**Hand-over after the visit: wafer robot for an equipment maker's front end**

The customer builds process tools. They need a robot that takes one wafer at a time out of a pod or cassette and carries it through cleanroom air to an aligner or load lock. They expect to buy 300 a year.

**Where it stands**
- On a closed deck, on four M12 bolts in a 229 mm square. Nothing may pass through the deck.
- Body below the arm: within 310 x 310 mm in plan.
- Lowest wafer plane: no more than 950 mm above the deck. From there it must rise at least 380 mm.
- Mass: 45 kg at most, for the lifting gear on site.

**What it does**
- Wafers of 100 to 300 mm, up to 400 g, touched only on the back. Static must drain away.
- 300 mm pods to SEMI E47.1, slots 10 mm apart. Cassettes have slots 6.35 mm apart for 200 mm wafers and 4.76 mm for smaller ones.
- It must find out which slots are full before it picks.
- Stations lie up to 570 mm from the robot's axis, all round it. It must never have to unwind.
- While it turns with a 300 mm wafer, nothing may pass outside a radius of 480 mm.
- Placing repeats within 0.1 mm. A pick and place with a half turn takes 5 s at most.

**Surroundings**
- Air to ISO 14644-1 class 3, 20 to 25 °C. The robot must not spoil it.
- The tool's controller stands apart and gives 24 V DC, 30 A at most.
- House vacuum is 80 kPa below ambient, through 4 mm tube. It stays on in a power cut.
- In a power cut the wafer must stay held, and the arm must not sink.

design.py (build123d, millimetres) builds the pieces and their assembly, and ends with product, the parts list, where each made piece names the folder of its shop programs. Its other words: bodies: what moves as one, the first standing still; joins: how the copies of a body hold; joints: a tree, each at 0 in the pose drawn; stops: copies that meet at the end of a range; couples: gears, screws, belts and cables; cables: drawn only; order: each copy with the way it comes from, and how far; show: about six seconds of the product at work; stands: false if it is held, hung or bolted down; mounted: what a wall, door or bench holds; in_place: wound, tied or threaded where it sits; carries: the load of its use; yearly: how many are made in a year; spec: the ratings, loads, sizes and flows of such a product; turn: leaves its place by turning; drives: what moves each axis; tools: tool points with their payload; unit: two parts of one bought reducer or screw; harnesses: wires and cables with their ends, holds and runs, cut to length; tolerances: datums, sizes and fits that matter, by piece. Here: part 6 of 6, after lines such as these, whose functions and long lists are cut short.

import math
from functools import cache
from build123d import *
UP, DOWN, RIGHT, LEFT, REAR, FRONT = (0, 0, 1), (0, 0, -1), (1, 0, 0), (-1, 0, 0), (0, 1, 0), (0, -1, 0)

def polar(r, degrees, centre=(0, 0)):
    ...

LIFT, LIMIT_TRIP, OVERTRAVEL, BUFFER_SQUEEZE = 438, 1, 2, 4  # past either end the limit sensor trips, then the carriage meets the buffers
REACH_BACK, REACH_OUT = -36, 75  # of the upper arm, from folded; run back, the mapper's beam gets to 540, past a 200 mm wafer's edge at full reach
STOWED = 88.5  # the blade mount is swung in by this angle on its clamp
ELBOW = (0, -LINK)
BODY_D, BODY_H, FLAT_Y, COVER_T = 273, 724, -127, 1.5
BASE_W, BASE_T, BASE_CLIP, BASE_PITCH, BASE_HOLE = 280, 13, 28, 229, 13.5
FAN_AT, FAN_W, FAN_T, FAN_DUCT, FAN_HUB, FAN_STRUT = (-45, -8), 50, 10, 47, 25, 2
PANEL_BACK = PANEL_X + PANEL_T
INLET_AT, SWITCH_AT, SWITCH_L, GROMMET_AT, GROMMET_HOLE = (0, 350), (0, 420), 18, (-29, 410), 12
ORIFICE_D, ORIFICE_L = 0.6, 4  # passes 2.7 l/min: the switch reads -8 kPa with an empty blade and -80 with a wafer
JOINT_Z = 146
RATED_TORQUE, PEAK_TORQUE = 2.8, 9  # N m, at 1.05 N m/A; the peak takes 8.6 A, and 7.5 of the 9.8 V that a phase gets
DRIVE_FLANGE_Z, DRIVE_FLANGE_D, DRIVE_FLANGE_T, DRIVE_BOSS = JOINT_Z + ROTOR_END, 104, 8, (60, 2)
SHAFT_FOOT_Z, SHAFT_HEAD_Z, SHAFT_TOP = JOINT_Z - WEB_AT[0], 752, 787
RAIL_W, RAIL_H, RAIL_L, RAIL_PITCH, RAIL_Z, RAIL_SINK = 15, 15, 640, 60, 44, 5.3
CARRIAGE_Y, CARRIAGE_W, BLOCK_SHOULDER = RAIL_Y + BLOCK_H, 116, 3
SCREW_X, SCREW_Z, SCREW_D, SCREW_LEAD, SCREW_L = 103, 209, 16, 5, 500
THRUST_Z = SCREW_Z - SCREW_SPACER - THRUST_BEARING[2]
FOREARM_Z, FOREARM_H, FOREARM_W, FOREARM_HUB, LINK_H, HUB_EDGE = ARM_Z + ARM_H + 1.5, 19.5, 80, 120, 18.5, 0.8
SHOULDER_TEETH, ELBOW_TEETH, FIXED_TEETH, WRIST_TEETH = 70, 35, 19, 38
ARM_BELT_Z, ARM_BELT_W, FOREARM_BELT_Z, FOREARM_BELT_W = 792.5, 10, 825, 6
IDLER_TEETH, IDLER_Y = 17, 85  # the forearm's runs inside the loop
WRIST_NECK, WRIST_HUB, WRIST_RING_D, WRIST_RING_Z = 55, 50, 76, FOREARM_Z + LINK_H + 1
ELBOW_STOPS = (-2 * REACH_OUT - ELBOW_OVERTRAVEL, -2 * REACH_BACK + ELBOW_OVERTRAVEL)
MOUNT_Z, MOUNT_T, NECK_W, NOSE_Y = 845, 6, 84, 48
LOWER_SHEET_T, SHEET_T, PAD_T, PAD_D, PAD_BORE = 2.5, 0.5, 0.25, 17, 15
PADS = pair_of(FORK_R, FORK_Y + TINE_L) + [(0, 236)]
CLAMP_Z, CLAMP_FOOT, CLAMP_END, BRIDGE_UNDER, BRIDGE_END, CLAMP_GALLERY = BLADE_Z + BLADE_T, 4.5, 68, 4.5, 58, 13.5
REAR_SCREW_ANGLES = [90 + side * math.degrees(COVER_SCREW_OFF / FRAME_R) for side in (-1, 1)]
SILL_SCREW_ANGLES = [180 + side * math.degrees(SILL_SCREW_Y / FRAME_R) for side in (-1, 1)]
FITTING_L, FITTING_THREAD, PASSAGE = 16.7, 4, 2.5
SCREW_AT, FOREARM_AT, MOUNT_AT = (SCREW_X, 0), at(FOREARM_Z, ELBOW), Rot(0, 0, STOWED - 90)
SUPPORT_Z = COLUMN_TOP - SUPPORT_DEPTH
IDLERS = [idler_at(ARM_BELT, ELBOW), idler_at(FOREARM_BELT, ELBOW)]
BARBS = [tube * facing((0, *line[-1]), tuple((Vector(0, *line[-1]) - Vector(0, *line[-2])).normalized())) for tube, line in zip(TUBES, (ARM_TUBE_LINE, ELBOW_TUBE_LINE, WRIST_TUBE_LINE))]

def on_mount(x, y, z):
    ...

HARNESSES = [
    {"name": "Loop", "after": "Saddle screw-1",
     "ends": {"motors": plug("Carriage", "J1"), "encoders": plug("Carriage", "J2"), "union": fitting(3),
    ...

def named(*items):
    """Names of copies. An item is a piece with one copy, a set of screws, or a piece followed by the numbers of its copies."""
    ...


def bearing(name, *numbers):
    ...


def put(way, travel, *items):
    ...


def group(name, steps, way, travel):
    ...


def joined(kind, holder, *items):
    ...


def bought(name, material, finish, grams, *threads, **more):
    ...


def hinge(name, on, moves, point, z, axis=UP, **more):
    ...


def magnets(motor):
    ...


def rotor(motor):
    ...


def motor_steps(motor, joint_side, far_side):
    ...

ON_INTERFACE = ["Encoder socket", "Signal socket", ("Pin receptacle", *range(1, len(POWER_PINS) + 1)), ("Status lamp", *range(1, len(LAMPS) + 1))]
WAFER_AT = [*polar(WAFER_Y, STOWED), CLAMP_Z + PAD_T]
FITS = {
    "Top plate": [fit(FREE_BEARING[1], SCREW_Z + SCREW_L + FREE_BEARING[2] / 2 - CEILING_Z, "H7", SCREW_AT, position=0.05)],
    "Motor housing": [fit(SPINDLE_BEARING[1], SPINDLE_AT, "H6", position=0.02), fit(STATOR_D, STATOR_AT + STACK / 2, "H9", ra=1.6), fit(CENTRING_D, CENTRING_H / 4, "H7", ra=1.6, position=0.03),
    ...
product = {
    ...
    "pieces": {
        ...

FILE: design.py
        "Beam emitter": bought("miniature infrared emitter head, 1.5 V 20 mA, with leads", "epoxy", "black plastic", 0.1),
        "Beam receiver": bought("miniature phototransistor head, 5 V 1 mA, with leads", "epoxy", "black plastic", 0.1),
    },
    "bodies": {
        "frame": named("Base plate"),
        "fan": named("Fan rotor"),
        "screw": named("Ball screw", "Screw spacer", ("Thrust bearing inner", 1, 2), "Screw lock nut", "Coupling", "Lift motor shaft", "Top bearing inner", "Circlip"),
        "carriage": named("Carriage plate", ("Rail block", 1, 2, 3, 4), "Block screw", "Limit flag", "Flag screw", "Drive screw", ("Dowel", 5, 6, 7, 8, 9), "Nut bracket", "Nut bracket screw", "Ball nut",
                          "Ball nut screw", ("Motor housing", 1, 2), "Centring ring", "Housing screw", ("Stator stack", 1, 2), ("Stator winding", 1, 2), ("Spindle bearing outer", 1, 2, 3, 4),
                          ("Bearing keeper", 1, 2), "Keeper screw", ("Block nipple", 1, 2, 3, 4), "Nut nipple",
                          ("Encoder reader", 1, 2), "Reader screw", "Encoder cover", "Encoder cover screw", "Union plate", "Union plate screw", "Union stator", "Union screw", ("Push-in fitting", 3),
                          "Cable plate", "Cable plate screw", ("Carriage standoff", 1, 2, 3, 4), "Carriage board", "Carriage board screw", "Loop saddle", ("Loop cap", 1), "Saddle screw",
                          ("Lead clip", 3, 4), ("Hose clip", 2), "Plate clip screw"),
        "upper arm": named("Upper arm", *rotor(2), "Drive flange", "Drive flange screw", "Column foot", "Column tube", "Column head", "Column screw", "Support bearing outer", "Arm adapter", "Arm bolt",
                           "Upper arm cover", "Upper arm cover screw", "Shoulder cap", "Shoulder cap screw", "Upper arm belt", ("Idler lever", 1), "Upper arm lever screw", "Long idler pin",
                           ("Idler bearing inner", 1, 2), "Hose clip", "Hose clip screw", "Elbow post", "Elbow post screw", ("Joint bearing inner", 1, 2), "Elbow spacer", "Post collar", "Fixed pulley",
                           "Fixed pulley flange", "Fixed pulley screw", "Upper arm tube", "Seal sleeve", ("O-ring", 3), ("Seal bush", 1), ("Lead clip", 5), ("Wire grip", 1, 2),
                           "Elbow liner", ("Hose barb", 1), ("Bonding screw", 1)),
        "inner shaft": named("Inner shaft tube", *rotor(1), "Inner shaft foot", "Inner shaft head", "Shaft foot screw", "Support bearing inner", "Union driver", "Union rotor", ("Push-in fitting", 4), "Shoulder pulley",
                             ("Pulley flange", 1, 2), "Shoulder pulley screw", "Foot bush", "Hose liner"),
        "upper arm idler": named("Upper arm idler", ("Idler bearing outer", 1, 2)),
        "forearm": named("Forearm", "Elbow ring", "Elbow pulley", ("Joint bearing outer", 1, 2), "Forearm screw", "Elbow cap", "Elbow cap screw", "Forearm cover", "Forearm cover screw", "Forearm belt",
                         ("Idler lever", 2), "Forearm lever screw", "Short idler pin", ("Idler bearing inner", 3), "Wire bush", "Wrist post", "Wrist post screw", ("Joint bearing inner", 3, 4), "Wrist spacer",
                         "Wrist bearing cap", "Bearing cap screw", "Elbow tube", "Wrist tube", ("Wire grip", 3, 4), ("Stop post", 1, 2), ("Stop sleeve", 1, 2), "Stop screw",
                         "Wrist liner", ("Hose barb", 2, 3), "Tube clip", "Tube clip screw", ("Bonding screw", 2)),
        "forearm idler": named("Forearm idler", ("Idler bearing outer", 3)),
        "wrist": named("Wrist pulley", ("Joint bearing outer", 3, 4), "Wrist ring", "Clamp ring", "Clamp screw"),
        "blade": named("Blade mount", "Stop pin", ("Dowel", 10, 11), "Cover gasket", "Mapper plate", "Tail screw", "Mapper amplifier", "Mapper screw", "Beam emitter", "Beam receiver",
                       "Blade lower sheet", "Blade upper sheet", ("Wafer pad", 1, 2, 3), "Levelling screw", ("Bonding screw", 3),
                       "Blade clamp", "Blade screw", "Gallery plug", ("O-ring", 4, 5), ("Seal bush", 2), "Cover pillar", "Wrist cover", "Wrist cover screw", ("Wire grip", 5, 6)),
    },
    "joins": [
        *joined("press", "Spine", ("Dowel", 1, 2, 3, 4)),
        *joined("press", "Connector panel", ("Clinch nut", 1, 2), ("Clinch pillar", 1, 2, 3, 4)),
        *joined("solder", "Interface board", *ON_INTERFACE),
        *joined("clamp", "Coupling", "Lift motor shaft", "Ball screw"),
        *joined("press", "Ball screw", "Top bearing inner"),
        *(join for k in (1, 2) for join in joined("press", ("Motor housing", k), ("Dowel", 4 + k))
          + joined("glue", ("Stator stack", k), ("Motor housing", k), ("Stator winding", k))  # the winding holds by its impregnating resin
          + joined("glue", ("Rotor shaft", k), magnets(k))),
        *joined("press", ("Motor housing", 1), ("Dowel", 7)),
        *joined("press", ("Motor housing", 2), ("Dowel", 8, 9)),
        *joined("glue", ("Rotor shaft", 1), "Union driver"),
        *joined("weld", "Column tube", "Column foot", "Column head"),  # TIG without filler, here and on the inner shaft; no seam is drawn
        *joined("weld", "Inner shaft tube", "Inner shaft foot", "Inner shaft head"),
        *joined("press", "Inner shaft foot", "Foot bush"),
        *joined("press", "Inner shaft head", "Support bearing inner"),
        *joined("press", "Shoulder pulley", ("Pulley flange", 1, 2)),  # shrunk on at 100 C
        *joined("press", "Long idler pin", ("Idler lever", 1)),
        *joined("press", "Short idler pin", ("Idler lever", 2)),
        *joined("press", "Upper arm idler", ("Idler bearing outer", 1, 2)),
        *joined("press", "Forearm idler", ("Idler bearing outer", 3)),
        *joined("press", "Elbow pulley", ("Joint bearing outer", 1, 2)),
        *joined("press", "Wrist pulley", ("Joint bearing outer", 3, 4)),
        *joined("press", "Fixed pulley flange", "Elbow liner"),
        *joined("press", "Wrist bearing cap", "Wrist liner"),
        *joined("press", "Wrist post", "Wire bush"),
        *joined("glue", "Upper arm tube", "Seal sleeve", ("Hose barb", 1)),
        *joined("glue", "Elbow tube", ("Hose barb", 2)),
        *joined("clamp", "Tube clip", "Elbow tube"),
        *joined("glue", "Wrist tube", "Forearm", ("Hose barb", 3)),  # while it sets, a sleeve on the wrist pulley's hub holds the tube's end on the axis
        *joined("glue", "Forearm", "Elbow ring"),
        *joined("press", "Seal sleeve", ("Seal bush", 1)),
        *joined("press", "Blade clamp", ("Seal bush", 2)),
        *joined("clamp", ("Lead clip", 5), ("Wire grip", 1)),
        *joined("press", "Blade mount", "Stop pin", ("Dowel", 10, 11)),
        *joined("glue", "Blade mount", "Beam emitter", "Beam receiver", "Cover gasket"),
        *joined("glue", "Blade lower sheet", "Blade upper sheet"),
        *joined("glue", "Blade upper sheet", ("Wafer pad", 1, 2, 3)),  # with conductive epoxy, on the blade's earthed track; they put about 1e6 ohm under the wafer
    ],
    "joints": [
        {"name": "lift", "type": "slide", "on": "frame", "moves": "carriage", "at": [0, CARRIAGE_Y, JOINT_Z], "axis": list(UP), "range": [0, LIFT]},
        hinge("lift screw", "frame", "screw", SCREW_AT, THRUST_Z),
        hinge("turn", "carriage", "upper arm", (0, 0), DRIVE_FLANGE_Z),
        hinge("reach", "upper arm", "inner shaft", (0, 0), SUPPORT_Z, DOWN, range=[REACH_BACK, REACH_OUT]),  # as much turn with it keeps the blade on a straight line
        hinge("elbow", "upper arm", "forearm", ELBOW, FOREARM_Z, range=[-2 * REACH_OUT, -2 * REACH_BACK]),
        hinge("wrist", "forearm", "wrist", (0, 0), WRIST_RING_Z, range=[REACH_BACK, REACH_OUT]),
        hinge("blade heading", "wrist", "blade", (0, 0), MOUNT_Z, range=[-STOWED, 0], holds_by=named("Clamp ring", "Blade mount")),
        hinge("upper arm idler", "upper arm", "upper arm idler", IDLERS[0], ARM_BELT_Z),
        hinge("forearm idler", "forearm", "forearm idler", IDLERS[1], FOREARM_BELT_Z),
        hinge("fan", "frame", "fan", FAN_AT, BASE_T),
    ],
    "stops": [
        {"joint": "lift", "at": -OVERTRAVEL, "between": named("Carriage plate", ("Buffer", 1))},
        {"joint": "lift", "at": LIFT + OVERTRAVEL, "between": named("Carriage plate", ("Buffer", 3))},
        *({"joint": "elbow", "at": end, "between": named(("Stop sleeve", k), "Upper arm")} for k, end in enumerate(ELBOW_STOPS, 1)),
        *({"joint": "blade heading", "at": end, "between": named("Stop pin", "Clamp ring")} for end in (-STOWED, 0)),
    ],
    "couples": [
        {"follows": "lift screw", "drive": "lift", "ratio": -360 / SCREW_LEAD, "between": named("Ball screw", "Ball nut"), "unit": True},
        {"follows": "elbow", "drive": "reach", "ratio": -SHOULDER_TEETH / ELBOW_TEETH, "between": named("Elbow pulley", "Shoulder pulley"), "belt": "Upper arm belt-1"},
        {"follows": "wrist", "drive": "elbow", "ratio": -FIXED_TEETH / WRIST_TEETH, "between": named("Wrist pulley", "Fixed pulley"), "belt": "Forearm belt-1"},
        {"follows": "upper arm idler", "drive": "reach", "between": named("Upper arm idler", "Shoulder pulley"), "belt": "Upper arm belt-1", "crossed": True},
        {"follows": "forearm idler", "drive": "wrist", "ratio": WRIST_TEETH / IDLER_TEETH, "between": named("Forearm idler", "Wrist pulley"), "belt": "Forearm belt-1"},
    ],
    "drives": [
        {"joint": "lift", "by": named("Lift motor", "Lift motor shaft"), "rated": 450, "peak": 1350, "speed": 250, "brake": True},  # 0.4 and 1.2 N m on a lead of 5, at 90%
        {"joint": "turn", "by": named(("Stator stack", 2), ("Rotor shaft", 2)), "rated": RATED_TORQUE, "peak": PEAK_TORQUE, "speed": 240, "brake": False},
        # The lower stator stands on the carriage: reach is the difference of the two rotors' angles
        {"joint": "reach", "by": named(("Stator stack", 1), ("Rotor shaft", 1)), "rated": RATED_TORQUE, "peak": PEAK_TORQUE, "speed": 165, "brake": False, "with": "turn"},
        {"joint": "fan", "by": named("Fan frame", "Fan rotor"), "rated": 0.001, "peak": 0.002, "speed": 33000, "brake": False},
    ],
    "tools": [{"on": "Blade upper sheet-1", "at": WAFER_AT, "payload_kg": 0.5}],
    "carries": [{"on": named(("Wafer pad", 1, 2, 3)), "newtons": 5}],
    "order": [
        put(UP, 0, "Base plate"),
        *group("frame", [
            put(UP, 0, "Spine"), put(DOWN, 10, ("Dowel", 1, 2)), put(UP, 10, ("Dowel", 3, 4)), put(DOWN, 20, "Bottom plate"), put(UP, 20, "Rear strut"),
            put(DOWN, 30, "Frame foot screw"),
        ], UP, 30),
        put(UP, 30, "Base bolt", "Earth washer"), put(UP, 25, "Fan frame", "Fan rotor"), put(UP, 25, "Earth screw", "Fan screw"),
        put(REAR, 30, ("Rail", 1, 2), ("Limit sensor", 1, 2)), put(REAR, 25, "Rail screw", "Sensor screw"),
        put(UP, 15, ("Buffer stud", 1, 2), ("Buffer", 1, 2)),
        put(UP, RAIL_L + 30, ("Rail block", 1, 3)), put(UP, RAIL_L, ("Rail block", 2, 4)), put(DOWN, 8, ("Block nipple", 1, 3)), put(UP, 8, ("Block nipple", 2, 4)),
        put(REAR, 20, "Carriage plate"), put(REAR, 20, "Block screw", "Limit flag"), put(REAR, 10, "Flag screw"),
        {"group": "rotary drive", "steps": [
            *motor_steps(1, UP, DOWN),
            put(DOWN, 50, "Union driver"), put(DOWN, 10, "Union plate"), put(DOWN, 15, "Union plate screw"),
            *group("union", [put(UP, 0, "Union stator", "Union rotor"), put(REAR, 10, ("Push-in fitting", 3)), put(UP, 10, ("Push-in fitting", 4))], DOWN, 70),
            put(DOWN, 10, "Union screw"),
            *group("inner shaft", [put(UP, 0, "Inner shaft foot"), put(UP, 15, "Inner shaft tube"), put(UP, 15, "Inner shaft head"), put(DOWN, 20, "Foot bush")], UP, 45),
            put(UP, 45, "Shaft foot screw", "Centring ring", ("Dowel", 7)),
            *group("turn motor", motor_steps(2, DOWN, UP), UP, SHAFT_TOP - JOINT_Z + 5),
            put(DOWN, 25, ("Housing screw", 1, 2)), put(UP, 25, ("Housing screw", 3, 4)), put(FRONT, 10, ("Dowel", 5, 6)),
            put(UP, SHAFT_TOP - DRIVE_FLANGE_Z + 5, "Encoder cover"), put(UP, SHAFT_TOP - DRIVE_FLANGE_Z + 5, "Drive flange"), put(UP, 20, "Encoder cover screw", "Drive flange screw"),
            *group("column", [put(UP, 0, "Column foot"), put(UP, 15, "Column tube"), put(UP, 20, "Column head")], UP, SHAFT_TOP - DRIVE_FLANGE_Z),
            put(UP, 15, "Column screw"), put(UP, 35, *bearing("Support")),
            put(RIGHT, 10, ("Dowel", 8, 9)), put(RIGHT, 20, "Nut bracket"), put(RIGHT, 25, "Nut bracket screw"),
            put(REAR, 20, "Cable plate"), put(REAR, 20, "Cable plate screw", ("Carriage standoff", 1, 2, 3, 4), "Loop saddle", ("Lead clip", 3, 4), ("Hose clip", 2)),
            put(REAR, 20, "Carriage board", ("Loop cap", 1), "Plate clip screw"), put(REAR, 45, "Carriage board screw", "Saddle screw"),
        ]},
        {"put": ["@rotary drive"], "path": [[0, 8, 0], [0, 0, BODY_H]]},
        put(FRONT, 70, "Drive screw"),
        *group("lift unit", [
            put(UP, 0, "Lift housing"), put(DOWN, 80, *bearing("Thrust", 2)), put(DOWN, 80, *bearing("Thrust", 1)), put(UP, 10, "Screw spacer"), put(UP, 55, "Ball screw", "Ball nut"),
            put(DOWN, 60, "Screw lock nut"), put(DOWN, 60, "Thrust ring"), put(DOWN, 45, "Coupling"), put(DOWN, 25, "Lift motor", "Lift motor shaft"), put(DOWN, 15, "Lift motor screw"),
            put(UP, 15, *bearing("Top")), put(UP, 10, "Circlip"), put(RIGHT, 10, "Nut nipple", "Thrust ring screw"),
            put(FRONT, 20, ("Lift leg", 1)), put(REAR, 20, ("Lift leg", 2)), put(UP, 25, "Lift housing screw"),  # the second leg is threaded over the motor's leads
        ], RIGHT, 70),  # it stands loose until the top plate has taken its bearing
        put(UP, 15, ("Deck clip", 1, 2), ("Lead clip", 6)), put(UP, 15, "Deck clip screw"), put(REAR, 10, ("Lead clip", 1, 2)), put(REAR, 12, "Spine clip screw"),
        put(FRONT, 15, "Loop bracket"), put(FRONT, 22, "Loop bracket screw", ("Loop cap", 2)), put(FRONT, 22, "Loop cap screw"),

        *group("connector panel", [
            put(UP, 0, "Connector panel"), put(LEFT, 15, ("Clinch pillar", 1, 2, 3, 4)), put(RIGHT, 15, ("Clinch nut", 1, 2), ("Panel standoff", 1, 2, 3, 4)),
            put(LEFT, 30, "Standoff screw", "Grommet", "Panel hood"),
            *group("interface board", [put(UP, 0, "Interface board"), put(LEFT, 10, *ON_INTERFACE)], RIGHT, 30),
            put(RIGHT, 10, "Interface board screw"), put(LEFT, 35, ("Jack post", 1, 2, 3, 4), "Power socket"), put(LEFT, 30, "Socket screw", "Hood screw"),
            *group("manifold", [put(UP, 0, "Vacuum manifold"), put(DOWN, 10, ("Manifold plug", 1)), put(UP, 10, ("Manifold plug", 2)), put(LEFT, 10, "Orifice"),
                                put(REAR, 10, ("Push-in fitting", 2), "Trunk clip"), put(REAR, 10, "Trunk clip screw")], RIGHT, 20),
            put(LEFT, 30, "Manifold screw", ("O-ring", 1, 2), ("Push-in fitting", 1), "Vacuum switch"), put(LEFT, 30, "Vacuum valve"), put(LEFT, 35, "Valve screw"),
        ], LEFT, 70),
        put(UP, 12, ("Panel bolt", 1, 2)),
        *group("top plate", [put(UP, 0, "Top plate"), put(DOWN, 15, ("Buffer stud", 3, 4), ("Buffer", 3, 4))], UP, 110),
        put(UP, 35, "Top plate screw"), put(DOWN, 12, ("Panel bolt", 3, 4)),
        # The screw is lined up from its top bearing. The nut's screws go in slack, and are tightened through the top plate at full lift; then the legs', with the carriage down
        put(UP, 25, "Ball nut screw"), put(UP, 10, "Access plug", ("Leg washer", 1, 2, 3, 4)), put(UP, 25, "Leg screw"),
        put(UP, 80, "Seal foam"), put(UP, 80, "Column seal"), put(UP, 80, "Seal retainer"), put(UP, 12, "Retainer screw"),
        put(UP, 25, "Arm adapter"), put(UP, 25, "Upper arm"), put(UP, 75, "Arm bolt", "Hose liner"),
        *group("shoulder pulley", [put(UP, 0, "Shoulder pulley"), put(DOWN, 10, ("Pulley flange", 1)), put(UP, 10, ("Pulley flange", 2))], UP, 35),
        put(UP, 35, "Shoulder pulley screw"),
        {"put": named("Upper arm belt"), "in_place": "threaded"},
        *group("wire clip", [put(UP, 0, ("Lead clip", 5)), put(FRONT, 12, ("Wire grip", 1))], DOWN, 35),
        put(DOWN, 35, "Hose clip"), put(DOWN, 40, "Hose clip screw"), put(UP, 10, "Shoulder cap"), put(UP, 12, "Shoulder cap screw"),
        *group("forearm", [
            put(UP, 0, "Elbow post"),
            *group("elbow pulley", [put(UP, 0, "Elbow pulley"), put(DOWN, 10, *bearing("Joint", 1)), put(UP, 25, "Elbow spacer"), put(UP, 10, *bearing("Joint", 2))], UP, 35),
            put(UP, 10, "Post collar"), put(UP, 20, "Forearm"), put(UP, 30, "Forearm screw"), put(UP, 20, "Fixed pulley"),
            *group("wrist post", [put(UP, 0, "Wrist post"), put(DOWN, 15, "Wire bush")], UP, 20), put(UP, 35, "Wrist post screw"),
            *group("wrist pulley", [put(UP, 0, "Wrist pulley"), put(DOWN, 15, *bearing("Joint", 3)), put(UP, 20, "Wrist spacer"), put(UP, 15, *bearing("Joint", 4))], UP, 30),
            {"put": named("Forearm belt"), "in_place": "threaded"},
            put(UP, 15, "Fixed pulley flange", "Wrist bearing cap"), put(UP, 25, "Fixed pulley screw", "Bearing cap screw"), put(UP, 30, "Elbow liner", "Wrist liner"),
            *group("forearm idler", [put(UP, 0, "Forearm idler"), put(DOWN, 10, *bearing("Idler", 3)), put(UP, 15, "Short idler pin"), put(DOWN, 10, ("Idler lever", 2))], DOWN, 20),
            put(DOWN, 15, "Forearm lever screw"),  # with the belt taut on both pulleys
            *group("wrist tube", [put(UP, 0, "Wrist tube"), put(BARBS[2].z_axis.direction, 6, ("Hose barb", 3))], DOWN, 50),
            put(DOWN, 20, ("Wire grip", 3, 4), ("Bonding screw", 2)),
            *group("elbow tube", [put(UP, 0, "Elbow tube"), put(BARBS[1].z_axis.direction, 6, ("Hose barb", 2)), put(LEFT, 20, "Tube clip")], UP, 50), put(UP, 15, "Tube clip screw"),
            put(DOWN, 10, "Forearm cover"), put(DOWN, 10, "Forearm cover screw", "Elbow ring"),
            *(step for k in (1, 2) for step in group(f"stop {k}", [put(UP, 0, ("Stop post", k)), put(UP, 15, ("Stop sleeve", k))], DOWN, 10)), put(UP, 30, "Stop screw"),
            put(UP, 10, "Elbow cap"), put(UP, 15, "Elbow cap screw"),
        ], UP, 40),
        put(DOWN, 15, "Elbow post screw"),
        *group("upper arm idler", [put(UP, 0, "Upper arm idler"), put(DOWN, 20, *bearing("Idler", 2)), put(DOWN, 15, *bearing("Idler", 1)), put(UP, 20, "Long idler pin"),
                                   put(DOWN, 10, ("Idler lever", 1))], DOWN, 35),
        put(DOWN, 35, "Upper arm lever screw"),
        *group("elbow seal", [put(UP, 0, "Upper arm tube"), put(BARBS[0].z_axis.direction, 6, ("Hose barb", 1)), put(UP, 10, "Seal sleeve"), put(UP, 10, ("O-ring", 3)),
                              put(UP, 10, ("Seal bush", 1))], DOWN, 40),
        put(DOWN, 35, ("Wire grip", 2), ("Bonding screw", 1)),
        put(UP, 30, "Wrist ring"),
        *group("blade mount", [
            put(UP, 0, "Blade mount"), put(UP, 15, "Stop pin", ("Dowel", 10, 11), "Beam emitter", "Beam receiver", "Cover pillar", "Levelling screw"), put(UP, 10, "Mapper amplifier"), put(UP, 20, "Mapper screw"),
            put(UP, 10, "Mapper plate"), put(DOWN, 10, "Tail screw"),
        ], UP, 25),
        put(UP, 20, "Clamp ring"), put(UP, 15, "Clamp screw", ("Wire grip", 5, 6), ("Bonding screw", 3)),
        *group("blade", [put(UP, 0, "Blade lower sheet"), put(UP, 5, "Blade upper sheet"), put(UP, 5, ("Wafer pad", 1, 2, 3))], UP, 10),
        *group("blade clamp", [put(UP, 0, "Blade clamp"), put(REAR, 10, "Gallery plug"), put(DOWN, 12, ("O-ring", 4, 5)), put(DOWN, 10, ("Seal bush", 2))], UP, 15),
        put(UP, 15, "Blade screw"), put(UP, 25, "Cover gasket"), put(UP, 25, "Wrist cover"), put(UP, 10, "Wrist cover screw"),
        put(DOWN, 10, "Upper arm cover"), put(DOWN, 10, "Upper arm cover screw"),
        put(LEFT, 170, "Left cover"), put(RIGHT, 150, "Right cover"),
        put(FRONT, 10, ("Cover screw", *range(1, 9))), put(REAR, 10, ("Toothed washer", *range(1, 9))),
        *(put((*polar(1, a), 0), 10, ("Cover screw", *numbers)) for a, numbers in zip(REAR_SCREW_ANGLES + SILL_SCREW_ANGLES, (range(9, 13), range(13, 17), [17], [18]))),
    ],
    "show": [
        {"move": {"blade heading": -STOWED}, "seconds": 0.8},
        {"move": {"lift": 240}, "seconds": 1.1},
        {"move": {"turn": REACH_OUT, "reach": REACH_OUT}, "seconds": 0.8},
        {"move": {"lift": 250}, "seconds": 0.3},
        {"move": {"turn": 0, "reach": 0}, "seconds": 0.8},
        {"move": {"turn": -180, "lift": LIFT}, "seconds": 1.1},
        {"move": {"turn": REACH_OUT - 180, "reach": REACH_OUT}, "seconds": 0.8},
        {"move": {"lift": LIFT - 10}, "seconds": 0.3},
        {"move": {"turn": -180, "reach": 0}, "seconds": 0.8},
    ],
    # Supplies, all from the controller that stands apart (24 V DC, 30 A, with the amplifiers and the tool's stop circuit):
    #   power socket: lift motor 3 x 7 A, turn and reach motors 3 x 2.7 A each (about three times that for a ramp's 0.2 s), brake 24 V 0.3 A, earth
    #   encoder socket: 5 V 0.45 A, and a clock and a data pair for each of three absolute encoders
    #   signal socket: 24 V 0.3 A behind a 0.5 A fuse on the interface board, four NPN inputs, one low-side output
    # Lift motor, brake, encoder: lift amplifier, by "Lift motor". The brake closes when its supply drops.
    # Turn and reach motors and encoders: their amplifiers, by "Loop", the carriage board and their own leads.
    # Limit sensors: two inputs, by "Lower limit" and "Upper limit". Vacuum valve (energised to release) and switch: the output and an input, by their leads.
    # Fan: always on, by "Fan".
    # Mapper: an input and a 0.1 A fuse of its own, by "Loop", "Slip rings" and the shaft, elbow and wrist leads; its heads by "Beam emitter" and "Beam receiver".
    # Earth: from the power socket to the board's eight pillars and the D-subs' shells, so to the panel; by "Earth" to the frame, and over bare seats and toothed washers to both covers.
    # Static: the fourth slip ring earths both links and the blade mount, and through blade and pads the wafer.
    "cables": [],
    "harnesses": HARNESSES,
    "tolerances": {name: {"general": "ISO 2768-mK", "features": fits} for name, fits in FITS.items()},
    "stands": False,
    "mounted": named("Base plate"),
    "spec": {
        "grams": 38000,
        "volts": 24, "watts": 150, "range_c": [15, 35],  # power and range are estimates
        "wafer": 300,  # the largest; it takes them from 100 up
        "flows": [{"of": "air", "bar": -0.8, "in": [PANEL_BACK - FITTING_L + 2, *INLET_AT], "out": on_mount(*PADS[0], CLAMP_Z - SHEET_T / 2), "bore": ORIFICE_D}],  # grip vacuum
        "mates": [["Base plate-1", f"holes {BASE_PITCH}"], ["Blade upper sheet-1", "end effector 300"], ["Lift housing-1", "NEMA 23 mount"]],
    },
}
